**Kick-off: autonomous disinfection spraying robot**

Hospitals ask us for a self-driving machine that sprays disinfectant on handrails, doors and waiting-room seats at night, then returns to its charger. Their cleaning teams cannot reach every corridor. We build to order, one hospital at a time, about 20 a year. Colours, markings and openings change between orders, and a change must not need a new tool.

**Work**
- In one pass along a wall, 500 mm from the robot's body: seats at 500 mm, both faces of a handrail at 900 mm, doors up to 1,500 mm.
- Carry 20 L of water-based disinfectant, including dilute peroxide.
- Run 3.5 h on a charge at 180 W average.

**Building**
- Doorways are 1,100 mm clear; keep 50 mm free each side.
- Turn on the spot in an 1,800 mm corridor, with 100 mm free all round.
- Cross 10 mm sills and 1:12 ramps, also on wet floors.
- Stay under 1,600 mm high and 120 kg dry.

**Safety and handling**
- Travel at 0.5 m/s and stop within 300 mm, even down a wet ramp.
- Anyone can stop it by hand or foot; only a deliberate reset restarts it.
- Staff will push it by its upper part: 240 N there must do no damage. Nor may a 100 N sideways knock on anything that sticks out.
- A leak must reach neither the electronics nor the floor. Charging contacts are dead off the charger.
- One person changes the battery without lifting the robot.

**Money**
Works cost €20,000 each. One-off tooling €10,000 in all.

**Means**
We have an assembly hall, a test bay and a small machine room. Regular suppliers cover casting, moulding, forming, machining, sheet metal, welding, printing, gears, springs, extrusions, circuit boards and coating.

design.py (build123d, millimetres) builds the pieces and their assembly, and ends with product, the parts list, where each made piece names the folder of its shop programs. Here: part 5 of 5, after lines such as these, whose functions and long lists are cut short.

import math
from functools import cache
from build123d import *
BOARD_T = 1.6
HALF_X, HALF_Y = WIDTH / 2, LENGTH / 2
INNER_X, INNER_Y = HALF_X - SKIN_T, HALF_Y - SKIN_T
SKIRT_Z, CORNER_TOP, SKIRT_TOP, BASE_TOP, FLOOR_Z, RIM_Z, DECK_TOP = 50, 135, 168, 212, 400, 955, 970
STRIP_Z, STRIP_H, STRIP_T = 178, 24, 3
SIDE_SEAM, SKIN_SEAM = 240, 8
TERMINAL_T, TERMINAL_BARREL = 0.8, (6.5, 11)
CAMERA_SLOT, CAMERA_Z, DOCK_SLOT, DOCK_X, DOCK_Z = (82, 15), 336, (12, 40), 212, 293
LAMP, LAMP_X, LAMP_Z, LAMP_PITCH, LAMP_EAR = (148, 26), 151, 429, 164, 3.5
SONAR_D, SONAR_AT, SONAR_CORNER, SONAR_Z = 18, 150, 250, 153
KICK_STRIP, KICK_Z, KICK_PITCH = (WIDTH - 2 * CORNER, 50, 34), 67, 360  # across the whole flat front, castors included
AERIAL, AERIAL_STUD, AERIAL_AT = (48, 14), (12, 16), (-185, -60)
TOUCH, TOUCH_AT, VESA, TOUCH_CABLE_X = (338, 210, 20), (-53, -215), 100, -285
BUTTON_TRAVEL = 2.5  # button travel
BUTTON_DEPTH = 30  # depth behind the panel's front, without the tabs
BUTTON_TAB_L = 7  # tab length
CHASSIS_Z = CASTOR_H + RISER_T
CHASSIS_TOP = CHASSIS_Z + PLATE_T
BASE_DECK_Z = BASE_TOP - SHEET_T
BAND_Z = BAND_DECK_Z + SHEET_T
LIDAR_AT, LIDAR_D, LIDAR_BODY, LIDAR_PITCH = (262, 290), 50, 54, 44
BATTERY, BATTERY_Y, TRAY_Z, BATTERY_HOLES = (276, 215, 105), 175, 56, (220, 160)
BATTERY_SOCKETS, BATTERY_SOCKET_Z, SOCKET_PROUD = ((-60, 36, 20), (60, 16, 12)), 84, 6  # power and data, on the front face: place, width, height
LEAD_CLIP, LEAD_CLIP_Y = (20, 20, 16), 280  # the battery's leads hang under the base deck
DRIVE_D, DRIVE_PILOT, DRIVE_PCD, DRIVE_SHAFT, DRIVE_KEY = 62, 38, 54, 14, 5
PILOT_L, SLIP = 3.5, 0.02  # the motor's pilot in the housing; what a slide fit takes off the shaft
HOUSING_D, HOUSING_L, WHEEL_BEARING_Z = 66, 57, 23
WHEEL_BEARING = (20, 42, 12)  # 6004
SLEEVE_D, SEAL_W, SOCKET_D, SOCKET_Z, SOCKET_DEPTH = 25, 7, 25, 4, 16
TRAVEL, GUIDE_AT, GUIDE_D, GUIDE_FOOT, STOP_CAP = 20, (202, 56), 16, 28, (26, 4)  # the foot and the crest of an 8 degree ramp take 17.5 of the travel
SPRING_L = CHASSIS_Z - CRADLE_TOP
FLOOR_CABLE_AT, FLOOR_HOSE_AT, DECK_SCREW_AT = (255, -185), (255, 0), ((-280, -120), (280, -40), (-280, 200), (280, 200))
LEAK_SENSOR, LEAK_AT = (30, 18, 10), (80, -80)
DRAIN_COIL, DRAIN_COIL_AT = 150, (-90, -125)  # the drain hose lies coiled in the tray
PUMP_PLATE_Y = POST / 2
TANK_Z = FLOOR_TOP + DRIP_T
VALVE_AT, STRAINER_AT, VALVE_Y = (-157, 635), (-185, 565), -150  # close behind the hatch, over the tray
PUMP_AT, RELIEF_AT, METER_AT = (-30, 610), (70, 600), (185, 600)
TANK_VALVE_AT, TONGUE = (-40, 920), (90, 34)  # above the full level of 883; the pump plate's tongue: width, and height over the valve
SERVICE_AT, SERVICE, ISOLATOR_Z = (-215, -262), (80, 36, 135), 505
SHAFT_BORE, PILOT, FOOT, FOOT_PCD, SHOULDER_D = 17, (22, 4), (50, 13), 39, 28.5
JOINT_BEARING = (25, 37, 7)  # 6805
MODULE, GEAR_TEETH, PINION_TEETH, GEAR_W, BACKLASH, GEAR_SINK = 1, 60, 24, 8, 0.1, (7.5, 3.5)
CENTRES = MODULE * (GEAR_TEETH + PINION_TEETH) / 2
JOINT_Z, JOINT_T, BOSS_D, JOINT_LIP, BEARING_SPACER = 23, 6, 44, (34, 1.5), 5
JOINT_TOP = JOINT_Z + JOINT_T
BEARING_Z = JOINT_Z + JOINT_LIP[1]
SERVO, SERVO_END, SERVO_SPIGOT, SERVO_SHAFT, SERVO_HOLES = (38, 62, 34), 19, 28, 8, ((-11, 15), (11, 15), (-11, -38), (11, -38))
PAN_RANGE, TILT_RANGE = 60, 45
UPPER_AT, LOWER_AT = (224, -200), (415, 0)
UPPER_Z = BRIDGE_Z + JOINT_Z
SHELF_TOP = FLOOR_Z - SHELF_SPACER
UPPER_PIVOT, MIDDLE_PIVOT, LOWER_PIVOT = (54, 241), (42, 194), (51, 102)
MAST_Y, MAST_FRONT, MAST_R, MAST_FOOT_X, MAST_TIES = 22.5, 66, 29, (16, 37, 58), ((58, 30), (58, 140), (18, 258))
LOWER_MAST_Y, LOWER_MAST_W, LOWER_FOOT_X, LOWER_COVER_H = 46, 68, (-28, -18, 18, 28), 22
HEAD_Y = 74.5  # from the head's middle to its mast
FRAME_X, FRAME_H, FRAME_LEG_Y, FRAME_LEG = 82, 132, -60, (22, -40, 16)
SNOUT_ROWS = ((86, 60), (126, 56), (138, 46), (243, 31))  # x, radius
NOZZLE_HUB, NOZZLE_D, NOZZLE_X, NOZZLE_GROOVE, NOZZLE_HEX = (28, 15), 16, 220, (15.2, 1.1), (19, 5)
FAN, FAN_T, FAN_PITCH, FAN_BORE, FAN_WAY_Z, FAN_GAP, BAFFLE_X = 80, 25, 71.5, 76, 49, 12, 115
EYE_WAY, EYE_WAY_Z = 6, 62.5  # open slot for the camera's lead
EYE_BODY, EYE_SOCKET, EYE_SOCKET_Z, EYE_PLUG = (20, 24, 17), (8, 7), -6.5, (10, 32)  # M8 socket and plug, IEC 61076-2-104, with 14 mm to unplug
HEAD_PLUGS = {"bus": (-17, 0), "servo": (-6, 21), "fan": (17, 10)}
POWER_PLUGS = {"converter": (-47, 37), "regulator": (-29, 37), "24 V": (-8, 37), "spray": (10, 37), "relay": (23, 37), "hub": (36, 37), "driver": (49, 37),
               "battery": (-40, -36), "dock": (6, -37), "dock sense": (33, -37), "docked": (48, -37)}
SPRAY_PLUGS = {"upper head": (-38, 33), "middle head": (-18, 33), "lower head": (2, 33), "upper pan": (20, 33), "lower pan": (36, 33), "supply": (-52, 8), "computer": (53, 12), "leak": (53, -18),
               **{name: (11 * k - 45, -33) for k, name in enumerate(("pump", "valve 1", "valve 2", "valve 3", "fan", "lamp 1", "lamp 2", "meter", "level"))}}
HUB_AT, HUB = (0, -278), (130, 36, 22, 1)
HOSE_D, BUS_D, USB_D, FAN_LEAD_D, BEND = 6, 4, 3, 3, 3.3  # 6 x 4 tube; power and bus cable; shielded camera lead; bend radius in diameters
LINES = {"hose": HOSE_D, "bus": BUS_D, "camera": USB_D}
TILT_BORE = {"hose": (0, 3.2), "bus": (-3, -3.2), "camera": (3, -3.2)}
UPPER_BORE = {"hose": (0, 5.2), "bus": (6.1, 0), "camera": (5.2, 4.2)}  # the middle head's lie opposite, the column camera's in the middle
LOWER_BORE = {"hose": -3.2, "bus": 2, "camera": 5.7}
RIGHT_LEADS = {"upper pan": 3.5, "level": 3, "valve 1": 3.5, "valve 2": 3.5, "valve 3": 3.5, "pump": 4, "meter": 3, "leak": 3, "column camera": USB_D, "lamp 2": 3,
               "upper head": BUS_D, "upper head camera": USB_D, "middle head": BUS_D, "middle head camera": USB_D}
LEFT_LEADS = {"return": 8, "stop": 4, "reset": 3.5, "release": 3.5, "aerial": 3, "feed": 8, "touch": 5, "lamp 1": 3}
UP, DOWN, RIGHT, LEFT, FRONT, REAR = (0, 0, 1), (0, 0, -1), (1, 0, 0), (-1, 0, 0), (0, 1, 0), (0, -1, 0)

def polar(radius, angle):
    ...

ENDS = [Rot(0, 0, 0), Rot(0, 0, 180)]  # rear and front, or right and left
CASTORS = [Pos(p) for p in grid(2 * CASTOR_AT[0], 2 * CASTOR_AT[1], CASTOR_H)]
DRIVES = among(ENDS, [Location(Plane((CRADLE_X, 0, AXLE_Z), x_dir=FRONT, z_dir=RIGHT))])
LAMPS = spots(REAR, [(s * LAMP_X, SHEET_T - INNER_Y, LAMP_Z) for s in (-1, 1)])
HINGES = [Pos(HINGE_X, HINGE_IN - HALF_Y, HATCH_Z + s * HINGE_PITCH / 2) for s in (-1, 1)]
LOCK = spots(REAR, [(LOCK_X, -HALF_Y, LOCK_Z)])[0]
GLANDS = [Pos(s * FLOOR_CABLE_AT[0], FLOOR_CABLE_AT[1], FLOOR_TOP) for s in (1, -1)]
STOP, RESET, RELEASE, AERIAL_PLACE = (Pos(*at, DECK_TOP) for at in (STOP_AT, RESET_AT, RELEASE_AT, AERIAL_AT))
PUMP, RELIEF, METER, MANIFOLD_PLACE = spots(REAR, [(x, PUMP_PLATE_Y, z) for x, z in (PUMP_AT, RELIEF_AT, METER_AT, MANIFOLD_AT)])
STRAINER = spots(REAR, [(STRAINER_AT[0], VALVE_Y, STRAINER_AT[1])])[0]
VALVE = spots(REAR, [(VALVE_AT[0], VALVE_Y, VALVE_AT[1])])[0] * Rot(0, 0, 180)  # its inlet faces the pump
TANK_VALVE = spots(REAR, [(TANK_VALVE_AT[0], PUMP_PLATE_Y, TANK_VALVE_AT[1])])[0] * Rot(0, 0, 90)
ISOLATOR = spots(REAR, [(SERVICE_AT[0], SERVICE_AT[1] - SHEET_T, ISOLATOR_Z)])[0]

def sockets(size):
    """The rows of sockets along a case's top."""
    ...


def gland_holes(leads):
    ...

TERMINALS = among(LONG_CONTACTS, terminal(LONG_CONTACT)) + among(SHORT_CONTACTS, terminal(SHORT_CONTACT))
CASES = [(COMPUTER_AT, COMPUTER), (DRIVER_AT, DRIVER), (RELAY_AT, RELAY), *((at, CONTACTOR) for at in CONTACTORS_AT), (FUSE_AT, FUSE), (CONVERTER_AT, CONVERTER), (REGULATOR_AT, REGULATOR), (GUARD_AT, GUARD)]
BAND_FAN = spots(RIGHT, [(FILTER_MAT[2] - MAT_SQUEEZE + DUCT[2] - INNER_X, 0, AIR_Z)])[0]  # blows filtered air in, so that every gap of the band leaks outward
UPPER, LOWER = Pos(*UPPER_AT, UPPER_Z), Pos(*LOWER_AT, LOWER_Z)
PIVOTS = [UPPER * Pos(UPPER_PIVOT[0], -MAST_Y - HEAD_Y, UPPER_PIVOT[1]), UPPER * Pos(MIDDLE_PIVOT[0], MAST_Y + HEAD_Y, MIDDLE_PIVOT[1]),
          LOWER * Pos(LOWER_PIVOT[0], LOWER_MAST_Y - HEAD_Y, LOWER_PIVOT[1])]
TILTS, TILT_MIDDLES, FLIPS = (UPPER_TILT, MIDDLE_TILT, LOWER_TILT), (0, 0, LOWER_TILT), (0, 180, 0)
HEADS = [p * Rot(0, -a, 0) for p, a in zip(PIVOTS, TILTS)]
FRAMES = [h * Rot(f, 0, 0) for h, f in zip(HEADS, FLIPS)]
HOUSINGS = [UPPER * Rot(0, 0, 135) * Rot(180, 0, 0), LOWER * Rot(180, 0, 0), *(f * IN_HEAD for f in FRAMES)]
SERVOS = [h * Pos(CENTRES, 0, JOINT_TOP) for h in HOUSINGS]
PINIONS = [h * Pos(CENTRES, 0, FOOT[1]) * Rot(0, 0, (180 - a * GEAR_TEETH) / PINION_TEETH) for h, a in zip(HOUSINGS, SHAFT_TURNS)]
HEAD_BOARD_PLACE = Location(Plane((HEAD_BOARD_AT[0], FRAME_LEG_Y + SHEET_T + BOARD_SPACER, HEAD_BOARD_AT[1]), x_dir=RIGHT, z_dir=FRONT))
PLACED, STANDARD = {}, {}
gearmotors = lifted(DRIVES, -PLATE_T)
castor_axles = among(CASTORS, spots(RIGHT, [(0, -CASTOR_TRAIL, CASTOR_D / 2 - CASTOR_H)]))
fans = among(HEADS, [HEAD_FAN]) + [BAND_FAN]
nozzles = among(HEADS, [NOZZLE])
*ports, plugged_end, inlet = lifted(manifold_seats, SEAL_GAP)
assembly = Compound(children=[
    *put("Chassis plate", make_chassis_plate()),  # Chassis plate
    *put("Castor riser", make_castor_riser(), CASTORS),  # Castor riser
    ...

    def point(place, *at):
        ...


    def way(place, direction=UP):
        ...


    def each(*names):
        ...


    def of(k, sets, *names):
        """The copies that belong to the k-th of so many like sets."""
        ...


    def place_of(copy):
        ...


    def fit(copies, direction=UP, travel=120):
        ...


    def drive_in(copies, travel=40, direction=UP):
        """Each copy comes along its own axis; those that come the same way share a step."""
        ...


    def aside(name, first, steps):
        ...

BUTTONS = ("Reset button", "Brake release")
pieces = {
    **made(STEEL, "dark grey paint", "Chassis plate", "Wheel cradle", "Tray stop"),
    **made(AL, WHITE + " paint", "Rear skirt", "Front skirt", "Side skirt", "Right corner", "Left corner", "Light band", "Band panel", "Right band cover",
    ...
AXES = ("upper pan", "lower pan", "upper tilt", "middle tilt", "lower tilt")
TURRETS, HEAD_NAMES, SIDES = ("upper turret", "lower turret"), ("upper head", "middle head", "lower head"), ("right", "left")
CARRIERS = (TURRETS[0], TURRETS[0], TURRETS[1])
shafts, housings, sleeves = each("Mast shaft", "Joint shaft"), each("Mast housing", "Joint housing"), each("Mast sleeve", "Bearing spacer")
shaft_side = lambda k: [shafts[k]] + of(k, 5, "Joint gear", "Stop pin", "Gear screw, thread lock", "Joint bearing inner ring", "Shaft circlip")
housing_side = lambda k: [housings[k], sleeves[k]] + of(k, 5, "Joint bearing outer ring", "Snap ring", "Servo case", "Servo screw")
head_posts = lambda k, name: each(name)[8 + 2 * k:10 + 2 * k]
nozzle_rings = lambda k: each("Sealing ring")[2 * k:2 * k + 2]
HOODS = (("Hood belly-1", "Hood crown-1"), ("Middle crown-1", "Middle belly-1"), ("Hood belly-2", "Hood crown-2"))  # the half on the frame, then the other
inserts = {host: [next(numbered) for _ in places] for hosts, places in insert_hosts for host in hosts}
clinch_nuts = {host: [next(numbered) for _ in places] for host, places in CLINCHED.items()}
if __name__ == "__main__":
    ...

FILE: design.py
    bodies = {
        "frame": [],
        **{f"{s} cradle": of(k, 2, "Wheel cradle", "Wheel housing", "Wheel bearing outer ring", "Wheel circlip", "Shaft seal", "Gearmotor case", "Gearmotor screw", "Guide shaft", "Cradle screw, thread lock")
           + of(k, 3, "End washer", "End screw, thread lock") for k, s in enumerate(SIDES)},
        **{f"{s} wheel": of(k, 2, "Wheel shaft", "Wheel bearing inner ring", "Seal sleeve", "Wheel key", "Drive wheel", "Gearmotor output") + [f"End washer-{k + 5}", f"End screw, thread lock-{k + 5}"] for k, s in enumerate(SIDES)},
        **{f"castor {part} {k + 1}": [f"Castor {part}-{k + 1}"] for k in range(4) for part in ("fork", "wheel")},
        TURRETS[0]: shaft_side(0) + shaft_side(2) + shaft_side(3) + each("Mast screw, thread lock")[:6] + each("Cable bush")[:2] + inserts["Drum-1"] + of(3, 4, "Camera", "Camera plug", "Camera screw")
        + each("Upper turret plate", "Near cheek", "Far cheek", "Mast spacer", "Mast tie screw", "Drum lug", "Lug screw", "Drum", "Drum screw", "Column cap", "Cap screw"),
        TURRETS[1]: shaft_side(1) + shaft_side(4) + each("Mast screw, thread lock")[6:] + each("Cable bush")[2:] + each("Lower turret plate", "Lower cheek", "Lower mast cover", "Lower tie screw", "Pedestal", "Pedestal screw"),
        **{n: housing_side(k + 2) + head_posts(k, "Board pillar") + head_posts(k, "Board screw") + inserts[f"Snout-{k + 1}"] + inserts[HOODS[k][0]] + list(HOODS[k])
           + of(k, 4, "Fan frame", "Fan screw", "Camera", "Camera plug", "Camera screw", "Push-in fitting", "Hose grommet") + nozzle_rings(k)
           + of(k, 3, "Head frame", "Fan pillar", "Lead grommet", "Frame screw, nylon patch", "Nose screw, nylon patch", "Head board", "Hood screw", "Hood tie screw", "Snout", "Snout screw", "Visor", "Visor screw", "Nozzle body", "Nozzle circlip", "Nozzle")
           for k, n in enumerate(HEAD_NAMES)},
        **{f"{a} pinion": of(k, 5, "Pinion", "Servo output", "Set screw, thread lock") for k, a in enumerate(AXES)},
        **{f"fan {k + 1}": [f"Fan rotor-{k + 1}"] for k in range(4)},
        "hatch": each("Hatch", "Hinge arm", "Lock barrel", "Lock nut"),
        "lock": each("Lock plug", "Lock cam"),
        "stop button": each("Stop button head"),
        **{n.lower(): each(f"{n} head") for n in BUTTONS},
    }

    def turning(name, on, moves, place, axis=None, **more):
        return {"name": name, "type": "hinge", "on": on, "moves": moves, "at": point(place), "axis": axis or way(place), **more}

    housed = ("frame", "frame", *HEAD_NAMES)
    joints = [
        *[{"name": f"{s} suspension", "type": "slide", "on": "frame", "moves": f"{s} cradle", "at": point(end, GUIDE_AT[0], 0, CHASSIS_Z), "axis": UP, "range": [-TRAVEL, TRAVEL],
           "holds_by": "load"} for s, end in zip(SIDES, ENDS)],  # it stands where the floor holds it against its two springs
        *[turning(f"{s} wheel", f"{s} cradle", f"{s} wheel", PLACED["Drive wheel"][k], LEFT) for k, s in enumerate(SIDES)],
        *[turning(f"castor swivel {k + 1}", "frame", f"castor fork {k + 1}", p) for k, p in enumerate(CASTORS)],
        *[turning(f"castor wheel {k + 1}", f"castor fork {k + 1}", f"castor wheel {k + 1}", p, LEFT) for k, p in enumerate(castor_axles)],
        *[turning(AXES[k], "frame", TURRETS[k], p, range=[-PAN_RANGE, PAN_RANGE]) for k, p in enumerate((UPPER, LOWER))],
        *[turning(AXES[k + 2], CARRIERS[k], HEAD_NAMES[k], PIVOTS[k], REAR, range=[TILT_MIDDLES[k] - TILTS[k] + s * TILT_RANGE for s in (-1, 1)]) for k in range(3)],
        *[turning(f"{a} pinion", housed[k], f"{a} pinion", PINIONS[k]) for k, a in enumerate(AXES)],
        *[turning(f"fan {k + 1}", (*HEAD_NAMES, "frame")[k], f"fan {k + 1}", p) for k, p in enumerate(fans)],
        turning("lock", "hatch", "lock", LOCK, range=[0, 90], holds_by=["Lock plug-1", "Lock barrel-1"]),
        turning("hatch", "frame", "hatch", HINGES[0], range=[0, 90], after={"lock": 90}, holds_by="hand"),
        *[{"name": n.lower(), "type": "slide", "on": "frame", "moves": n.lower(), "at": point(p), "axis": DOWN, "range": [0, travel], "holds_by": each(f"{n} head", f"{n} body")}
          for n, p, travel in (("Stop button", STOP, 5), (BUTTONS[0], RESET, BUTTON_TRAVEL), (BUTTONS[1], RELEASE, BUTTON_TRAVEL))],
    ]
    joints.sort(key=lambda j: j["name"] == "lock")
    RATIO = GEAR_TEETH / PINION_TEETH

    joins = [
        *[[c, "Joint gear-" + c[-1], "press"] for c in each("Stop pin")],
        *[[c, seats[k // 2], "press"] for rings, seats in (("Joint bearing outer ring", housings), ("Wheel bearing inner ring", each("Wheel shaft")), ("Wheel bearing outer ring", each("Wheel housing")))
          for k, c in enumerate(each(rings))],
        *[[c, "Wheel housing-" + c[-1], "press"] for c in each("Shaft seal")],
        *[[c, seat, "snap"] for clip, seats in (("Wheel circlip", each("Wheel housing")), ("Snap ring", housings), ("Shaft circlip", shafts), ("Nozzle circlip", each("Nozzle body")))
          for c, seat in zip(each(clip), seats)],
        *[[c, host, "press"] for host, copies in inserts.items() for c in copies],  # knurled and melted in
        *[[c, host, "press"] for host, copies in clinch_nuts.items() for c in copies],  # the sheet flows into the nut's undercut
        *[[c, f"{side} cheek-1", "press"] for c, side in zip(each("Cable bush"), ("Near", "Far", "Lower"))],
        *[[c, host, "snap"] for host, copies in (("Electronics deck-1", each("Cable grommet")), ("Cabinet floor-1", each("Right gland", "Left gland") + each("Hose grommet")[3:]),
                                                 ("Top plate-1", each("Cord grommet", "Neck grommet", "Lance plug"))) for c in copies],
        *[[c, "Head frame-" + c[-1], "snap"] for c in each("Hose grommet")[:3] + each("Lead grommet")],
        *[[c, "Deck-1", "press"] for c in each("Post cap")],
        ["Turret collar-1", "Deck-1", "glue"],  # solvent cement
        ["Shelf gasket-1", "Shelf cover-1", "glue"], ["Filter mat-1", "Left band cover-1", "glue"], ["Outlet mat-1", "Electronics deck-1", "glue"], ["Leak sensor-1", "Drip tray-1", "glue"],
        *[[c, "Light band-" + c[-1], "glue"] for c in each("Light strip")],  # foam tape
        *[[c, host, "glue"] for part, host in (("Hinge base", "Rear skin-1"), ("Hinge arm", "Hatch-1")) for c in each(part)],  # structural acrylic
        *[[c, "Pump plate-1", "glue"] for c in each("Tank pad")],
        *[[c, "Base deck-1", "glue"] for c in each("Lead clip")],
        ["Tank-1", "Drip tray-1", "rests"],
        ["Filler cap-1", "Tank-1", "snap"], ["Lance seal-1", "Tank-1", "snap"], ["Suction lance-1", "Lance seal-1", "snap"],
    ]

    def clinch(host):
        return drive_in(clinch_nuts[host], 20)

    def bearing(kind, number):
        return [f"{kind} bearing {r} ring-{number}" for r in ("inner", "outer")]

    def wheel_drive(k):
        out, one = way(DRIVES[k]), lambda *n: of(k, 2, *n)
        return (aside(f"hub {k + 1}", one("Wheel housing"), fit(one("Wheel shaft"), out) + fit(bearing("Wheel", 2 * k + 1), out) + fit(bearing("Wheel", 2 * k + 2), out)
                      + fit(one("Wheel circlip"), out) + fit(one("Shaft seal"), out) + fit(one("Seal sleeve"), out) + drive_in(one("Wheel key"), 20, FRONT)))

    def cradle(k):
        out, one = way(DRIVES[k]), lambda *n: of(k, 2, *n)
        return aside(f"cradle {k + 1}", one("Wheel cradle"), fit(one("Guide shaft")) + drive_in(one("Cradle screw, thread lock")) + fit(one("Gearmotor case", "Gearmotor output"), way(DRIVES[k], DOWN), 60)
                     + fit([f"@hub {k + 1}"], out, 100) + drive_in(one("Gearmotor screw"), 110) + drive_in(one("Drive wheel"), 60) + drive_in([f"End washer-{k + 5}"])
                     + drive_in([f"End screw, thread lock-{k + 5}"]) + fit(one("Suspension spring")))

    def gear_box(k):
        """A joint's housing with its bearings, servo and pinion."""
        up, down, one = way(HOUSINGS[k]), way(HOUSINGS[k], DOWN), lambda *n: of(k, 5, *n)
        return (aside(f"servo {k + 1}", one("Servo case", "Servo output"), fit(one("Pinion"), down, 30) + drive_in(one("Set screw, thread lock"), 40))
                + aside(f"gear box {k + 1}", [housings[k]], fit(bearing("Joint", 2 * k + 1), up, 70) + fit([sleeves[k]], up, 70) + fit(bearing("Joint", 2 * k + 2), up, 40)
                        + fit(one("Snap ring"), up, 40) + fit([f"@servo {k + 1}"], up, 60) + drive_in(one("Servo screw")) + drive_in(each("Pan pillar") if k == 1 else [])))

    def axle(k):
        up = way(HOUSINGS[k])
        return fit([shafts[k]], up, 80) + fit([f"@gear {k + 1}"], up, 80) + drive_in(of(k, 5, "Gear screw, thread lock"), 60)

    def head_parts(k):
        ahead, top, one = way(HEADS[k], RIGHT), way(HEADS[k]), lambda *n: of(k, 3, *n)
        return (aside(f"visor {k + 1}", one("Visor"), fit([f"@camera {k + 1}"], way(HEADS[k], DOWN), 40) + drive_in(of(k, 4, "Camera screw")))
                + aside(f"nozzle {k + 1}", one("Nozzle body"), drive_in(nozzle_rings(k), 20) + drive_in(one("Nozzle") + of(k, 4, "Push-in fitting"), 20))
                + aside(f"snout {k + 1}", one("Snout"), drive_in(inserts[f"Snout-{k + 1}"]) + fit([f"@nozzle {k + 1}"], ahead, 80) + drive_in(one("Nozzle circlip"), 140, DOWN))
                + aside(f"hood {k + 1}", [HOODS[k][0]], drive_in(inserts[HOODS[k][0]]))
                + aside(f"frame {k + 1}", one("Head frame"), drive_in(head_posts(k, "Board pillar"), 120) + [{"put": one("Head board"), "path": [[10 * v for v in way(FRAMES[k], FRONT)], [-120 * v for v in ahead]]}]
                        + drive_in(head_posts(k, "Board screw"), 120) + drive_in(one("Fan pillar", "Lead grommet") + of(k, 4, "Hose grommet"))
                        + fit(of(k, 4, "Fan frame", "Fan rotor"), ahead, 40) + drive_in(of(k, 4, "Fan screw"))
                        + fit([f"@snout {k + 1}"], ahead, 60) + drive_in(one("Snout screw"), 170) + fit([f"@visor {k + 1}"], top, 40) + drive_in(one("Visor screw"))
                        + fit([f"@gear box {k + 3}"], way(HOUSINGS[k + 2], DOWN), 80) + drive_in(one("Frame screw, nylon patch"), 120) + drive_in(one("Nose screw, nylon patch"))))

    def head(k):
        out, one = way(HOUSINGS[k + 2]), lambda *n: of(k, 3, *n)
        return (axle(k + 2) + fit([f"@frame {k + 1}"], out, 80) + fit(of(k + 2, 5, "Shaft circlip"), out, 120)
                + fit([f"@hood {k + 1}"], way(FRAMES[k], DOWN), 90) + drive_in(one("Hood screw")) + fit([HOODS[k][1]], way(FRAMES[k]), 90) + drive_in(one("Hood tie screw"), 80))

    order = [
        *wheel_drive(0), *cradle(0), *wheel_drive(1), *cradle(1),
        *aside("battery", each("Battery tray"), fit(each("Battery")) + drive_in(each("Battery screw, thread lock"))),
        *aside("contacts", each("Contact carrier"), drive_in(each("Long contact", "Short contact")) + drive_in(each("Contact screw") + each("Ring terminal")) + drive_in(each("Terminal screw"))),
        *aside("base deck", each("Base deck"), fit(each("Side bracket", "Lidar", "Lead clip"), DOWN) + drive_in(each("Bracket screw")[8:] + each("Lidar screw"))),
        *aside("front skirt", each("Front skirt"), fit(each("Kick strip"), FRONT) + drive_in(each("Kick screw") + each("Ultrasonic sensor")[8:]) + drive_in(each("Sensor nut")[8:], 30, DOWN)),
        *[s for k in range(2) for s in aside(f"side skirt {k + 1}", of(k, 2, "Side skirt"), drive_in(each("Ultrasonic sensor")[4 * k:4 * k + 4]) + drive_in(each("Sensor nut")[4 * k:4 * k + 4], 30, DOWN))],
        *[s for k in range(2) for s in aside(f"sensors {k + 1}", of(k, 2, "Sensor rail"), drive_in(of(k, 2, "Depth camera", "Range sensor")) + drive_in(of(k, 2, "Sensor screw")))],
        *aside("shelf cover", each("Shelf cover"), drive_in(inserts["Shelf cover-1"] + each("Shelf gasket"))),
        *aside("shelf", each("Shelf plate"), drive_in(each("Shelf spacer"))),
        *aside("left cover", each("Left band cover"), drive_in(each("Filter mat"), 120)),
        *aside("duct", each("Air duct"), drive_in(inserts["Air duct-1"]) + fit(of(3, 4, "Fan frame", "Fan rotor"), RIGHT) + drive_in(of(3, 4, "Fan screw"))),
        *aside("electronics deck", each("Electronics deck"), clinch("Electronics deck-1")),
        *[s for k, rail in enumerate(each("Band rail")) for s in aside(f"band rail {k + 1}", [rail], clinch(rail))],
        *aside("floor", each("Cabinet floor"), clinch("Cabinet floor-1") + fit(["@band rail 1"], DOWN) + fit(["@band rail 2"], DOWN) + drive_in(each("Rail screw"), 90)
               + drive_in(each("Post peg")) + fit(each("Post", "Short post")) + drive_in(each("Post screw")[:6]) + fit(each("Right gland", "Left gland") + each("Hose grommet")[3:])
               + drive_in(each("Tail lamp"), 40, DOWN) + drive_in(each("Lamp screw")) + fit(["@shelf"], DOWN) + drive_in(each("Shelf screw"))
               + fit(each("Drip tray"), UP, 600) + fit(each("Leak sensor"), UP, 600)),
        *aside("switch", each("Switch bracket"), clinch("Switch bracket-1") + drive_in(each("Isolator")) + drive_in(each("Switch screw")[:2])),
        *aside("manifold", each("Manifold"), drive_in(each("Sealing ring")[6:]) + drive_in(each("Solenoid valve", "Screw plug") + each("Push-in fitting")[3:])),
        *aside("valves", each("Valve bracket"), clinch("Valve bracket-1") + fit(each("Strainer", "Shut-off valve"), REAR) + drive_in(each("Clip screw")[:4], 80)),
        *aside("plumbing", each("Pump plate"), clinch("Pump plate-1") + fit(each("Tank pad"), FRONT) + fit(each("Pump", "Tank valve", "Relief valve", "Flow meter"), REAR)
               + fit(["@manifold"], REAR) + drive_in(each("Pump screw", "Manifold screw") + each("Clip screw")[4:], 80) + fit(["@valves"], REAR) + drive_in(each("Valve bracket screw"), 240)),
        *aside("hatch", each("Hatch"), fit(each("Lock barrel", "Lock plug"), REAR) + fit(each("Lock nut"), FRONT) + fit(each("Lock cam"), FRONT)),
        *aside("rear skin", each("Rear skin"), fit(["@hatch"], FRONT) + fit(each("Hinge base", "Hinge arm"), FRONT)),
        *[s for k in range(5) for s in aside(f"gear {k + 1}", of(k, 5, "Joint gear"), drive_in(of(k, 5, "Stop pin"), 20)) + gear_box(k)],
        *[s for k in range(4) for s in aside(f"camera {k + 1}", of(k, 4, "Camera"), drive_in(of(k, 4, "Camera plug"), 20))],
        *[s for k in range(3) for s in head_parts(k)],
        *aside("drum", each("Drum"), drive_in(inserts["Drum-1"])),
        *aside("cap", each("Column cap"), fit(["@camera 4"], DOWN, 140) + drive_in(of(3, 4, "Camera screw"))),
        *aside("upper plate", each("Upper turret plate"), fit(each("Drum lug")) + drive_in(each("Lug screw"))),
        *aside("near cheek", each("Near cheek"), drive_in(["Cable bush-1"])),
        *aside("upper turret", each("Far cheek"), drive_in(["Cable bush-2"]) + fit(each("Mast spacer"), REAR) + fit(["@near cheek"], REAR) + drive_in(each("Mast tie screw"), 60) + head(0) + head(1)
               + fit(["@drum"], DOWN, 240) + fit(["@upper plate"], DOWN, 80) + drive_in(each("Mast screw, thread lock")[:6] + each("Drum screw")) + axle(0) + fit(["@cap"]) + drive_in(each("Cap screw"))),
        *aside("lower turret", each("Lower cheek"), drive_in(["Cable bush-3"]) + head(2) + fit(each("Pedestal"), DOWN) + fit(each("Lower turret plate"), DOWN) + drive_in(each("Mast screw, thread lock")[6:] + each("Pedestal screw"))
               + fit(each("Lower mast cover"), FRONT) + drive_in(each("Lower tie screw")) + axle(1) + fit(["@gear box 2"], DOWN) + fit(["Shaft circlip-2"], DOWN, 60)),
        *aside("touch panel", each("Touch panel"), drive_in(each("Spacer"))),
        *aside("top", each("Top plate"), clinch("Top plate-1") + fit(each("Turret bridge"), DOWN) + fit(["@gear box 1"], DOWN) + drive_in(each("Upper pan screw")) + fit(each("Deck"))
               + drive_in(each("Deck screw", "Cord grommet", "Neck grommet", "Turret collar")) + fit(["@touch panel"]) + drive_in(each("Touch screw")) + fit(each("Aerial"))
               + [s for n in ("Stop button", *BUTTONS) for s in fit(each(f"{n} body", f"{n} head"))]
               + fit(each("Stop button nut", "Reset button nut", "Brake release nut", "Aerial nut"), DOWN) + fit(each("Stop button contacts"), DOWN)),
        {"put": each("Chassis plate")},
        *fit(each("Linear bush", "Slide block", "Base standoff", "Sensor hub")), *drive_in(each("Slide screw", "Standoff screw, thread lock", "Hub screw, nylon patch")),
        *drive_in(each("Tray stud")), *fit(each("Tray stop"), DOWN), *drive_in(each("Stop screw, thread lock")),
        *fit(each("Castor riser"), DOWN), *[s for k in range(4) for s in fit(of(k, 4, "Castor plate", "Castor fork", "Castor wheel"), DOWN)], *drive_in(each("Castor screw"), 130),
        *drive_in(each("Castor nut")),
        *fit(["@cradle 1"], DOWN, 160), *fit(["@cradle 2"], DOWN, 160), *fit(each("End washer")[:4]), *drive_in(each("End screw, thread lock")[:4]),
        *drive_in(each("Bush screw"), 90),  # tightened last: each bush has found its place on its shaft
        *fit(["@contacts"], REAR), *drive_in(each("Carrier screw"), 90),

        *drive_in(each("Standoff stud")), *fit(["@base deck"], UP, 200), *drive_in(each("End bracket"), 60, REAR), *drive_in(each("Bracket screw")[:8]),
        *fit(each("End rail", "Side rail")), *fit(["@electronics deck"]), *drive_in(each("Band standoff")),
        *fit(each("Computer", "Wheel driver", "Safety relay", "Safety controller", "Contactor", "Feed fuse", "Regulator", "Converter", "Cable grommet", "Outlet mat") + each("Board pillar")[:8], UP, 180), *fit(["@duct"], UP, 180),
        *fit(each("Power board", "Spray board"), UP, 180), *drive_in(each("Case screw, thread lock", "Duct screw") + each("Board screw")[:8], 180),
        *fit(["@sensors 1"], UP, 180), *fit(["@sensors 2"], UP, 180), *fit(["Band panel-1"], REAR), *fit(["Band panel-2"], FRONT), *drive_in(each("Foot screw"), 180),
        *fit(["@floor"]), *drive_in(each("Floor screw")), *fit(["@switch"], UP, 600), *drive_in(each("Switch screw")[2:]),
        *fit(each("Slot nut"), UP, 520), *fit(["@plumbing"], UP, 500), *drive_in(each("Plate screw")), *fit(each("Tank"), UP, 600), *fit(each("Tank strap"), FRONT, 360), *drive_in(each("Strap screw, thread lock")),
        *fit(each("Lance seal")), *fit(["@top"]), *drive_in(each("Post screw")[6:] + each("Bridge screw"), 60), *fit(each("Suction lance"), UP, 620), *fit(each("Filler cap", "Lance plug", "Post cap")),
        *fit(["@upper turret"]), *fit(["Shaft circlip-1"], DOWN, 60),
        *fit(["@rear skin"], REAR, 400), *fit(each("Front skin"), FRONT, 400), *drive_in(each("Skin screw", "Side screw")),
        *fit(["@shelf cover"], RIGHT, 200), *drive_in(each("Shelf cover screw")), *[{"put": ["@lower turret"], "path": [[0, 0, 80], [300, 0, 0]]}], *drive_in(each("Lower pan screw")),
        *fit(each("Right band cover"), RIGHT, 300), *fit(["@left cover"], LEFT), *drive_in(each("Band screw")),  # when all leads are plugged in
        *fit(each("Rear skirt"), REAR), *fit(["@side skirt 1"], RIGHT, 140), *fit(["@side skirt 2"], LEFT, 140),
        *[s for k, out in enumerate((REAR, FRONT)) for s in fit(of(k, 2, "Right corner", "Left corner"), out) + fit(of(k, 2, "Light band"), out, 360) + fit(of(k, 2, "Light strip"), out, 360)],
        *fit(["@battery"], FRONT, 320), *drive_in(each("Tray screw, nylon patch"), 90), *fit(["@front skirt"], FRONT),  # the battery goes in last, as it does in service
        *drive_in(each("Skirt screw")),
    ]

    # Cables and hoses
    def lead(d, *corners, finish="black rubber"):
        """A cable through corner points, each rounded. A corner is a point of the frame, or (body, point)."""
        held = [c if isinstance(c[0], str) else ("frame", c) for c in corners]
        points = [Vector(*p) for _, p in held]
        ways = [(b - a).normalized() for a, b in zip(points, points[1:])]
        through = [(held[0][0], points[0], ways[0])]
        for (body, _), p, u, v in zip(held[1:], points[1:], ways, ways[1:]):
            reach = max(BEND * d * math.tan(math.radians(u.get_angle(v)) / 2), 1)
            through += [(body, p - u * reach, u), (body, p + v * reach, v)] if u.get_angle(v) > 0.1 else [(body, p, u)]
        through.append((held[-1][0], points[-1], ways[-1]))
        return {"d": d, "finish": finish, "through": [[body, [round(c, 2) for c in p], [round(c, 4) for c in w]] for body, p, w in through]}

    def hose(*corners):
        return lead(HOSE_D, *corners, finish="#cfe3ee plastic")

    def on(body, place, *points):
        return [(body, point(place, *p)) for p in points]

    def drop(socket, z):
        """Down from the height z into an upright socket."""
        return [(*socket[:2], z), socket]

    def hop(d, a, b, z, **more):
        return lead(d, *drop(a, z)[::-1], *drop(b, z), **more)

    def case_sockets(at, size, z=BAND_Z):
        return [point(Pos(*at, z - 1.5), *p) for p in sockets(size)]

    def plugs(name, places):
        return {n: point(PLACED[name][0], *at, BOARD_T) for n, at in places.items()}

    def bushed(k, z):
        """Up through the electronics deck's grommet: twelve places round its rim, then four in its middle."""
        at = polar(15, 30 * k) if k < 12 else polar(5, 90 * k)
        return [(*at, BASE_TOP), (*at, z)]

    def from_base(k, socket, z):
        return bushed(k, z) + drop(socket, z)

    def sealed(side, name, first, last):
        """Through a lead's own hole in the right (0) or left (1) gland."""
        x, y, _ = point(GLANDS[side], *gland_holes((RIGHT_LEADS, LEFT_LEADS)[side])[name], 0)
        return [(x, y, first), (x, y, last)]

    def from_right(name, corners, top, socket, z):
        return lead(RIGHT_LEADS[name], *corners, *sealed(0, name, top, z), *drop(socket, z))

    def from_left(name, corners, top, socket, z):
        return lead(LEFT_LEADS[name], *corners, *sealed(1, name, top, z), (-185, -160, z), *drop(socket, z))

    computer, driver, relay, *contactors, fuse, converter, regulator, guard = (case_sockets(*c) for c in CASES)
    first, second = (dict(zip(("in", "out", "24 V in", "24 V out", "tap", "coil"), c)) for c in contactors)
    hub, power, spray = case_sockets(HUB_AT, HUB, CHASSIS_TOP), plugs("Power board", POWER_PLUGS), plugs("Spray board", SPRAY_PLUGS)
    shifted = lambda p, x, y=0: (p[0] + x, p[1] + y, p[2])
    under = lambda place, depth, more: [point(place, 0, 0, -depth), point(place, 0, 0, -depth - more)]
    lance, valve_ports = PLACED["Suction lance"][0], [[point(p, 0, -y, 13) for y in (24, 50)] for p in ports]
    lance_x, _, lance_z = point(lance, 0, 0, 10)
    FEED_Z, RETURN_Z = ISOLATOR_Z - 54, ISOLATOR_Z - 65
    isolator_studs = [[point(ISOLATOR, x, y, 22) for y in (-24, z - ISOLATOR_Z)] for x, z in ((-10, FEED_Z), (10, RETURN_Z))]
    servo_lead = lambda k, out: [point(SERVOS[k], 0, SERVO_END - SERVO[1] - y, SERVO[2] - 8) for y in (-1.5, out)]
    SHELF_RUN, LOWER_RUN, LOWER_RISE = SHELF_TOP + 4, 14, 70

    def in_head(k, line):
        """From the tilt shaft on: the hose over the fan to the nozzle, the bus cable to the head board, or the camera's lead to the visor."""
        body, (x, z), plug = HEAD_NAMES[k], TILT_BORE[line], HEAD_PLUGS["bus"]
        if line == "hose":
            return on(body, FRAMES[k], (x, 2, z), (42, 0, FAN_WAY_Z), (126, 0, FAN_WAY_Z), (158, 0, 0), (NOZZLE_X - NOZZLE_HUB[1] - 12, 0, 0))
        if line == "bus":
            return on(body, FRAMES[k], (x, 5, z)) + on(body, FRAMES[k] * HEAD_BOARD_PLACE, (*plug, 28), (*plug, BOARD_T))
        return on(body, FRAMES[k], (x, -10, z)) + on(body, HEADS[k], (62, 0, EYE_WAY_Z)) + on(body, PLACED["Camera plug"][k], (0, 0, EYE_PLUG[1]))

    def up_mast(k, line):
        """Through the upper pan shaft and the column, to the upper (0) or middle (1) head."""
        x, y = (v * (2 * k - 1) for v in UPPER_BORE[line])
        tilt = point(FRAMES[k], TILT_BORE[line][0], HEAD_Y + MAST_Y + 3.5, TILT_BORE[line][1])
        return [point(UPPER, x, y, -160), *on(TURRETS[0], UPPER, (x, y, 30), (x - 14, y, tilt[2] - UPPER_Z)), (TURRETS[0], tilt), *in_head(k, line)]

    def up_lower(line):
        """Through the lower pan shaft, under the pedestal's roof and up the mast cover."""
        x = LOWER_BORE[line]
        tilt = point(FRAMES[2], TILT_BORE[line][0], HEAD_Y + LOWER_RISE - LOWER_MAST_Y, TILT_BORE[line][1])
        return [(LOWER_AT[0] + 1, x, SHELF_RUN), *on(TURRETS[1], LOWER, (x, -1.5, LOWER_RUN), (x, LOWER_RISE, LOWER_RUN), (x, LOWER_RISE, 48)), (TURRETS[1], tilt), *in_head(2, line)]

    def head_leads(k):
        body, board_place, fan_x = HEAD_NAMES[k], FRAMES[k] * HEAD_BOARD_PLACE, FRAME_X + FAN_GAP + FAN_T / 2
        plug = lambda name, z: on(body, board_place, (*HEAD_PLUGS[name], z), (*HEAD_PLUGS[name], BOARD_T))
        return [lead(3.5, *[(body, p) for p in servo_lead(k + 2, 12)], *on(body, FRAMES[k], (CENTRES, -8, -55)), *plug("servo", 20)),
                lead(FAN_LEAD_D, *on(body, FRAMES[k], (fan_x, 0, 1 - FAN / 2), (fan_x, 0, -FAN_WAY_Z), (64, 0, -FAN_WAY_Z)), *plug("fan", 36))]

    def skirt_chain(s):
        """Five ultrasonic sensors on one bus lead, from the tail's corner to the front."""
        back, run, corner, end = s * (HALF_X - 20), s * (HALF_X - 40), s * SONAR_CORNER, HALF_Y - 20
        return [lead(3.5, (corner, -end, SONAR_Z - 3), (corner, 22 - end, SONAR_Z - 3), (s * 100, -300, 175), *drop(hub[6 * (s > 0)], 175)),
                lead(3.5, (corner, -end, SONAR_Z + 3), (corner, 22 - end, SONAR_Z + 3), (run, -270, SONAR_Z - 3), (run, -SONAR_AT, SONAR_Z - 3), (back, -SONAR_AT, SONAR_Z - 3)),
                lead(3.5, (back, -SONAR_AT, SONAR_Z + 3), (run, -SONAR_AT, SONAR_Z + 3), (run, SONAR_AT, SONAR_Z + 3), (back, SONAR_AT, SONAR_Z + 3)),
                lead(3.5, (back, SONAR_AT, SONAR_Z - 3), (run, SONAR_AT, SONAR_Z - 3), (run, 270, SONAR_Z - 3), (corner, end - 22, SONAR_Z - 3), (corner, end, SONAR_Z - 3)),
                lead(3.5, (corner, end, SONAR_Z + 3), (corner, end - 22, SONAR_Z + 3), (s * SONAR_AT, end - 22, SONAR_Z + 3), (s * SONAR_AT, end, SONAR_Z + 3))]

    def dock_lead(d, lug, k, socket):
        x, y, z = point(lug, TERMINAL_BARREL[0], 0, TERMINAL_BARREL[1])
        over = [(x, -322, z), (x, -305, 168), (x, -210, 168)] if z > CHASSIS_Z else [(x, -210, z)]  # the top one rises through the chassis's notch
        return lead(d, (x, y, z), *over, (x, -130, BASE_TOP), *from_base(k, socket, 322 + 2 * k))

    def from_battery(k):
        """From its plug behind the front skirt, up and back through a clip: the unplugged battery slides out under it."""
        x, y, z = point(PLACED["Battery"][0], BATTERY_SOCKETS[k][0], BATTERY[1] / 2 + SOCKET_PROUD, BATTERY_SOCKET_Z)
        high = BASE_DECK_Z - LEAD_CLIP[2] / 2
        return [(x, y, z), (x, INNER_Y - 8, z), (x, INNER_Y - 8, high), (x, 120, high)]

    strip_z = STRIP_Z + STRIP_H / 2
    cables = [
        # Supply
        lead(8, *from_battery(0), (-60, 40, BASE_TOP), *bushed(5, 362), *sealed(1, "feed", 362, FEED_Z), (-284, -287, FEED_Z),
             *isolator_studs[0][::-1], finish="red rubber"),
        lead(8, *isolator_studs[1], (-272, -287, RETURN_Z), (-272, -235, RETURN_Z), *sealed(1, "return", RETURN_Z, 346), *drop(first["in"], 346), finish="red rubber"),
        hop(8, first["out"], second["in"], 332, finish="red rubber"), hop(8, second["out"], driver[0], 372, finish="red rubber"),
        hop(6, first["tap"], fuse[1], 324, finish="red rubber"), hop(6, fuse[0], power["battery"], 300, finish="red rubber"),
        hop(6, power["regulator"], regulator[0], 310), hop(6, regulator[1], power["24 V"], 318),
        hop(5, power["spray"], first["24 V in"], 338), hop(5, first["24 V out"], second["24 V in"], 322), hop(5, second["24 V out"], spray["supply"], 326),
        hop(5, power["converter"], converter[0], 338), hop(5, converter[1], computer[10], 326), hop(4, power["relay"], relay[5], 342), hop(4, power["driver"], driver[4], 346),
        lead(4, *drop(hub[2], 195)[::-1], (-10, -120, BASE_TOP), *from_base(8, power["hub"], 316)),
        dock_lead(4, TERMINALS[0], 10, shifted(power["dock"], 2.5)), dock_lead(4, TERMINALS[1], 7, shifted(power["dock"], -2.5)),
        dock_lead(3, TERMINALS[3], 11, shifted(power["dock sense"], 1.5)), dock_lead(3, TERMINALS[2], 4, shifted(power["dock sense"], -1.5)),
        hop(3, power["docked"], computer[4], 350),
        lead(3.5, *from_battery(1), (50, 40, BASE_TOP), *from_base(12, computer[9], 336)),
        # Wheel motors with their brakes and encoders
        *[lead(7, (f"{SIDES[k]} cradle", point(gearmotors[k], 0, 33, -105)), (s * 62, 0, BASE_TOP), *from_base(6 * k, driver[k + 1], 330 + 20 * k)) for k, s in enumerate((1, -1))],
        hop(3.5, computer[21], driver[3], 320), hop(4, computer[20], spray["computer"], 344),
        # Stop circuit
        from_left("stop", under(STOP, 47, 50), 780, relay[0], 354), from_left("reset", under(RESET, BUTTON_DEPTH + BUTTON_TAB_L, 50), 800, relay[1], 360),
        from_left("release", under(RELEASE, BUTTON_DEPTH + BUTTON_TAB_L, 40), 820, driver[5], 366),
        lead(3.5, (0, HALF_Y, KICK_Z), (0, HALF_Y - 20, KICK_Z), (110, HALF_Y - 20, 110), (0, HALF_Y - 20, 185), (0, 120, BASE_TOP), *from_base(3, relay[10], 340)),  # with slack, to be unplugged
        *[lead(3.5, (s * (LIDAR_AT[0] - LIDAR_BODY / 2), s * (LIDAR_AT[1] - 12), 176), (s * 130, s * (LIDAR_AT[1] - 12), 176), (s * 95, s * 120, BASE_TOP), *from_base(13 + k, guard[k], 346 + 5 * k))
          for k, s in enumerate((1, -1))],
        hop(4, relay[2], first["coil"], 334), hop(4, relay[3], second["coil"], 334), hop(3.5, relay[11], driver[6], 334), hop(3.5, relay[6], computer[1], 334),
        lead(3.5, *drop(hub[4], 200)[::-1], (20, -120, BASE_TOP), *from_base(15, guard[2], 356)),
        hop(4, relay[4], guard[6], 362), hop(3.5, guard[7], relay[8], 368), hop(3.5, guard[8], computer[3], 340),
        hop(5, guard[5], driver[7], 340),
        # Sensors, lights, the aerial and the touch panel
        lead(4, (LIDAR_BODY / 2 - LIDAR_AT[0], -LIDAR_AT[1], 185), (-140, -LIDAR_AT[1], 185), (-110, -120, BASE_TOP), (-40, 25, BASE_TOP), *from_base(2, computer[7], 318)),
        lead(4, (LIDAR_AT[0] - LIDAR_BODY / 2, LIDAR_AT[1], 185), (140, LIDAR_AT[1], 185), (110, 120, BASE_TOP), *from_base(1, computer[8], 324)),
        lead(4, *drop(hub[3], 195)[::-1], (10, -120, BASE_TOP), *from_base(9, computer[6], 330)),
        from_left("aerial", under(AERIAL_PLACE, AERIAL_STUD[1], 40), 840, computer[2], 372),
        *skirt_chain(1), *skirt_chain(-1),
        *[lead(3.5, (s * HALF_X, s * SIDE_SEAM / 2, strip_z), (s * 295, s * SIDE_SEAM / 2, strip_z), (s * 295, -190, strip_z), (s * 40, -265, strip_z), *drop(hub[5 if s > 0 else 1], strip_z)) for s in (1, -1)],
        *[lead(3.5, point(p), point(p, 0, 0, -40), *drop(computer[11 + k], CAMERA_Z + 45)) for k, p in enumerate(PLACED["Depth camera"])],
        *[lead(3, point(p), point(p, 0, 0, -25), (0.65 * p.position.X, 0.85 * p.position.Y, 385), *drop(computer[13 + k], 385 + k)) for k, p in enumerate(PLACED["Range sensor"])],
        from_left("touch", [(TOUCH_AT[0] - TOUCH[0] / 2, TOUCH_AT[1], DECK_TOP + 24), (TOUCH_CABLE_X + 45, TOUCH_AT[1], DECK_TOP + 24), (TOUCH_CABLE_X + 25, TOUCH_AT[1], DECK_TOP + 32),
                            (TOUCH_CABLE_X, TOUCH_AT[1], DECK_TOP + 32), (TOUCH_CABLE_X, TOUCH_AT[1], 860)], 760, computer[0], 378),
        from_left("lamp 1", [point(LAMPS[0], 0, 0, -16), (-LAMP_X, -247, LAMP_Z), (-235, -247, LAMP_Z)], LAMP_Z, spray["lamp 1"], 384),
        from_right("lamp 2", [point(LAMPS[1], 0, 0, -16), (LAMP_X, -247, LAMP_Z), (235, -247, LAMP_Z)], LAMP_Z, spray["lamp 2"], 318),
        lead(3, *drop(point(BAND_FAN, 0, FAN / 2, FAN_T - 5), 356)[::-1], *drop(spray["fan"], 356)),
        # Pump, valves and meters
        from_right("pump", [point(PUMP, 0, -55, 30), point(PUMP, 0, -130, 30)], PUMP_AT[1] - 130, spray["pump"], 324),
        lead(3.5, point(TANK_VALVE, 0, 0, 62), point(TANK_VALVE, 0, 0, 80), point(PUMP, -10, -80, 80), point(PUMP, -10, -80, 40), point(PUMP, -10, -55, 40)),
        *[from_right(f"valve {k + 1}", [point(p, 0, 0, 62), point(p, 0, 0, 78), point(p, 0, -60, 78)], 700, spray[f"valve {k + 1}"], 330 + 5 * k) for k, p in enumerate(ports)],
        from_right("meter", [point(METER, 0, 0, 34), point(METER, 0, 0, 70)], METER_AT[1], spray["meter"], 312),
        from_right("level", [point(lance, 19, 0, 10), point(lance, 120, 0, 10), point(lance, 200, -126, -30)], 760, spray["level"], 306),
        from_right("leak", [(*LEAK_AT, TANK_Z + LEAK_SENSOR[2]), (*LEAK_AT, 465)], 465, spray["leak"], 300),
        # Pan servos, the column's camera and the three heads
        from_right("upper pan", [*servo_lead(0, 20), (*servo_lead(0, 20)[1][:2], 860)], 720, spray["upper pan"], 350),
        lead(3.5, *servo_lead(1, 13), (370, 56, SHELF_RUN + 5), (340, 20, SHELF_RUN + 5), (200, 20, SHELF_RUN + 5), *drop(spray["lower pan"], SHELF_RUN)),
        from_right("column camera", [*on(TURRETS[0], PLACED["Camera plug"][3], (0, 0, EYE_PLUG[1]), (0, 0, EYE_PLUG[1] + 16)), *on(TURRETS[0], UPPER, (-6, 0, 100), (0, 0, 20)), point(UPPER, 0, 0, -130)], 720, computer[17], 386),
        *[from_right(HEAD_NAMES[k], up_mast(k, "bus")[::-1], 700, spray[HEAD_NAMES[k]], 358 + 8 * k) for k in range(2)],
        *[from_right(f"{HEAD_NAMES[k]} camera", up_mast(k, "camera")[::-1], 700, computer[18 + k], 376 + 5 * k) for k in range(2)],
        *[lead(LINES[line], *drop(socket, SHELF_RUN)[::-1], (190, LOWER_BORE[line], SHELF_RUN), *up_lower(line)) for line, socket in (("bus", spray["lower head"]), ("camera", computer[5]))],
        *[c for k in range(3) for c in head_leads(k)],
        # Tank, tank valve, strainer, pump, relief valve, three-way valve, flow meter, manifold: the meter counts only what is sprayed
        hose(point(lance, -8, -26, 10), point(lance, -8, -60, 10), (lance_x - 8, PUMP_PLATE_Y - 20, TANK_VALVE_AT[1]), point(TANK_VALVE, 0, -32, 20)),
        hose(point(TANK_VALVE, 0, 32, 20), (STRAINER_AT[0], PUMP_PLATE_Y - 20, TANK_VALVE_AT[1]), point(STRAINER, 0, 150, 20), point(STRAINER, 0, 32, 20)),
        hose(point(STRAINER, 0, -32, 20), point(STRAINER, 0, -65, 20), point(PUMP, -68, -95, 20), point(PUMP, -68, 50, 20), point(PUMP, -42, 50, 20)),
        hose(point(PUMP, 42, 50, 20), point(RELIEF, 0, 60, 20), point(RELIEF, 0, 32, 20)),
        hose(point(RELIEF, 0, -32, 20), point(RELIEF, 0, -65, 20), point(RELIEF, 0, -65, 150), point(VALVE, -80, 0, 20), point(VALVE, -18, 0, 20)),
        hose(point(VALVE, 0, -32, 20), point(VALVE, 0, -65, 20), point(METER, -50, 70, 150), point(METER, -50, -65, 150), point(METER, 0, -65, 20), point(METER, 0, -32, 20)),
        hose(point(METER, 0, 32, 20), point(METER, 0, 60, 20), point(inlet, 0, 0, 65), point(inlet, 0, 0, 8)),
        # Relief return; the drain hose, 1.2 m, which is led out through the hatch while the pump empties or rinses the tank; the three nozzles
        hose(point(RELIEF, 0, 0, 46), point(RELIEF, 0, 0, 110), (4, -95, 690), (4, -95, 820), (lance_x + 8, -5, lance_z), point(lance, 8, -26, 10)),
        hose(point(VALVE, 0, 32, 20), point(VALVE, 0, 175, 20),
             *[point(Pos(*DRAIN_COIL_AT, TANK_Z + 20 - 2 * k), *polar(DRAIN_COIL / math.sqrt(2), 90 * k - 45), 0) for k in range(8)]),
        *[hose(*valve_ports[k], *up_mast(k, "hose")) for k in range(2)],
        hose(*valve_ports[2], (FLOOR_HOSE_AT[0], -46, 700), (*FLOOR_HOSE_AT, 560), (*FLOOR_HOSE_AT, SHELF_RUN), *up_lower("hose")),
    ]
    K6, G7, M7 = [0, 0.015], [-0.008, 0.013], [-0.025, 0]  # bearing seats; g7 counts from the seat as drawn; k6 starts 0.002 higher
    seat = lambda face, d, z, band, *more: {"general": "ISO 2768-mK", "datums": [face, (d / 2, 0, z)], "features": [{"at": (d / 2, 0, z), "size": band, "ra": 0.8}, *more]}
    in_line = lambda d, z: {"at": (d / 2, 0, z), "size": "H7", "position": 0.03}  # takes the gearmotor
    blowing = lambda turns: {f"fan {k + 1}": 360 * turns for k in range(4)}
    product = {
        "name": "Autonomous disinfection spraying robot",
        "yearly": 20,
        "pieces": pieces,
        "bodies": bodies,
        "joins": joins,
        "joints": joints,
        "stops": [
            *[{"joint": f"{s} suspension", "at": at, "between": [f"{name}-{2 * k + 1}", f"Linear bush-{2 * k + 1}"]}
              for k, s in enumerate(SIDES) for at, name in ((-TRAVEL, "End washer"), (TRAVEL, "Guide shaft"))],
            {"joint": "hatch", "at": 0, "between": ["Hatch-1", "Cabinet floor-1"]},
            {"joint": "hatch", "at": 90, "between": ["Hinge arm-1", "Hinge base-1"]},
        ],
        "couples": [{"follows": f"{a} pinion", "drive": a, "ratio": RATIO * (1, 1, 1, -1, 1)[k], "between": [f"Pinion-{k + 1}", f"Joint gear-{k + 1}"]} for k, a in enumerate(AXES)],
        "springs": [{"copy": c, "from": [f"{SIDES[k // 2]} cradle", point(place_of(c))], "to": ["frame", point(place_of(c), 0, 0, SPRING_L)]} for k, c in enumerate(each("Suspension spring"))],
        "drives": [
            *[{"joint": f"{s} wheel", "by": of(k, 2, "Gearmotor case", "Gearmotor output"), "rated": 12, "peak": 25, "speed": 600, "brake": True} for k, s in enumerate(SIDES)],
            *[{"joint": a, "by": of(k, 5, "Servo case", "Servo output"), "rated": 4.2, "peak": 8, "speed": 45} for k, a in enumerate(AXES)],
            *[{"joint": f"fan {k + 1}", "by": of(k, 4, "Fan frame", "Fan rotor"), "rated": 0.008, "peak": 0.012, "speed": 36000} for k in range(4)],
        ],
        "tools": [{"on": c, "at": point(place_of(c), 0, 0, 16), "payload_kg": 0} for c in each("Nozzle")],
        "rolls": {"along": FRONT, "wheels": [[f"{s} wheel", f"Drive wheel-{k + 1}"] for k, s in enumerate(SIDES)] + [[f"castor wheel {k + 1}", f"Castor wheel-{k + 1}"] for k in range(4)]},
        "carries": [{"on": ["Tank-1"], "newtons": 200}],  # 20 L of disinfectant
        # Rails
        #   battery   25.2 V (21 to 29.4), 40 Ah, 40 A fuse: through the two-pole isolator to the first contactor's input, 2 x 4 mm2 in a red 8 mm sleeve
        #   drive     21 to 29.4 V, 26 A peak: through both contactors in series to the wheel driver, 2 x 4 mm2
        #   feed      21 to 29.4 V, 16 A peak: a 20 A fuse at that input, 2 x 2.5 mm2 to the power board's XT60 inlet; fuses 15 A regulator, 5 A converter
        #   24 V      regulated, 10 A, 6 A in work: back to the power board; fuses 2 A safety relay, safety controller and contactor coils, 2 A sensor hub, 2 A wheel driver's logic and brakes,
        #             7.5 A spray board, through the second poles of both contactors
        #   12 V, 8 A from the converter: computer, and from its ports both lidars and the touch panel; 5 V for all cameras and range sensors by USB
        #   5 V, 1 A on the spray board and on each head board: controllers, flow meter, level sensor, leak sensor
        #   dock      29.4 V, 8 A: long contacts, 10 A fuse, relay and ideal diode on the power board. The dock itself feeds the relay's coil, across the short contacts:
        #             all four are dead off the dock, whatever bridges them, and a flat battery charges. An optocoupler tells the computer that it is docked
        # Loads and inputs
        #   wheel motors (13 A peak each), their spring brakes (0.3 A each) and encoders: wheel driver, one 7 mm hybrid cable each; the driver by CAN from the computer,
        #   which holds it to 0.5 m/s and 0.5 m/s2
        #   pan servos with their encoders (1.5 A peak): spray board, 2 A fuses, 3.5 mm bus leads
        #   heads: spray board, 2 A fuses, one 4 mm cable each (24 V, RS-485) through the hollow pan and tilt shafts
        #   tilt servo with its encoder and fan (0.33 A) of each head: its head board, two short leads
        #   head and column cameras: a shielded USB lead each, straight to the computer; every plug passes the 17 mm bores, and bushes and glands are split
        #   pump (1 A), three solenoid valves, band fan, tail lamps: low-side switches of the spray board; flow meter, level sensor and leak sensor: its inputs
        #   tank valve (0.17 A): across the pump's terminals. A leak, a stop or a loss of power stops the pump and shuts it, so that the tank can't siphon
        #   ultrasonic sensors (two chains of five) and light strips: sensor hub; lidars, depth cameras, range sensors, aerial, the battery's data port: computer
        # Emergency stop, which latches
        #   stop button, kick strip and the safety controller's fault output: two channels each to the safety relay. It tells the computer and the wheel driver, which ramps down
        #   (0.5 m/s in 0.35 s, 130 mm with the delays); after 0.4 s both contactors drop, the brakes close and the valves shut, while computer and sensors stay on
        #   reset button: the relay closes again only when it is pressed and both contactors' mirror contacts have opened
        #   brake release button: while it is held and the contactors are open, the wheel driver lifts the brakes from its logic supply; without power they slip at a push of 240 N
        # Protective stop, which resets itself
        #   both lidars, and the four front ultrasonic sensors for what lies under the lidars' plane: two channels each to the safety controller, which is fed from the relay's terminals.
        #   One cable brings it both wheel encoders from the wheel driver and takes its safe stop back: the same ramp, then no torque and brakes closed. The contactors stay in,
        #   the computer shuts the valves, and 2 s after the field is clear the robot goes on. Only overspeed or a stop that fails opens the safety relay.
        #   The computer asks for a field set; the controller switches lidars and hub to it, through the same leads, if the encoders agree:
        #     travel   to 0.5 m/s forward, stops in 130 mm (230 at most down a wet 1:12 ramp): 400 mm ahead, 50 beside the body and the low head
        #     narrow   to 0.2 m/s forward, stops in 31 mm, inside the kick strip's overtravel: 150 ahead, 50 beside the body and the raised low head, 984 wide in all
        #     turn     on the spot, to 45 degrees/s: the swept circle and 100 mm
        #     reverse  to 0.1 m/s, stops in 12 mm: 150 behind
        #     dock     to 0.03 m/s backward, for 200 mm at most, stops in 3 mm: the rear field is drawn in to the skirt, the side fields stay
        "cables": cables,
        "order": order,
        "show": [
            {"move": {"roll": 300, "upper tilt": 40, "middle tilt": 30, "lower tilt": -35, **blowing(2)}, "seconds": 1.5},
            {"move": {"roll": 500, "upper pan": 45, "lower pan": 45, "upper tilt": 0, "middle tilt": 55, "lower tilt": 15, **blowing(4)}, "seconds": 1.5},
            {"move": {"roll": 700, "upper pan": -45, "lower pan": -45, "upper tilt": 30, "middle tilt": 15, "lower tilt": -20, **blowing(6)}, "seconds": 2},
            {"move": {"roll": 900, "upper pan": 0, "lower pan": 0, "upper tilt": 0, "middle tilt": 0, "lower tilt": 0, **blowing(8)}, "seconds": 1.5},
        ],
        "tolerances": {
            **{n: seat((0, FOOT[0] / 2 - 2, 0), JOINT_BEARING[0] - SLIP, BEARING_Z + 3, G7) for n in ("Joint shaft", "Mast shaft")},
            **{n: seat((0, BOSS_D / 2 + 4, JOINT_TOP), JOINT_BEARING[1], BEARING_Z + 3, M7) for n in ("Joint housing", "Mast housing")},
            "Wheel shaft": seat((0, SOCKET_D / 2 - 1, WHEEL_BEARING_Z), WHEEL_BEARING[0], WHEEL_BEARING_Z + 6, K6, in_line(DRIVE_SHAFT, SOCKET_Z + SOCKET_DEPTH / 2)),
            "Wheel housing": seat((0, DRIVE_PCD / 2, 0), WHEEL_BEARING[1], WHEEL_BEARING_Z + 6, M7, in_line(DRIVE_PILOT, PILOT_L / 2)),
        },
        "spec": {"grams": 100000, "volts": 25.2, "watts": 180, "run_hours": 3.5,
                 "loads": [{"on": "Snout-3", "newtons": 100, "way": FRONT, "at": point(HEADS[2], SNOUT_ROWS[-1][0] - 10, 0, 0)},  # a hand or a knock on the low head
                           {"on": "Near cheek-1", "newtons": 240, "way": FRONT, "at": point(UPPER, UPPER_PIVOT[0], -MAST_Y, UPPER_PIVOT[1])}],
                 # The made passages only; between them lie hoses and bought valves
                 "flows": [{"of": "water", "bar": 3.5, "in": point(a, 0, 0, i), "out": point(b, 0, 0, o), "bore": 4}
                           for a, i, b, o in [(inlet, 15, ports[0], -8), *((p, -NOZZLE_HUB[1] - 20, p, 12) for p in nozzles)]]},
    }
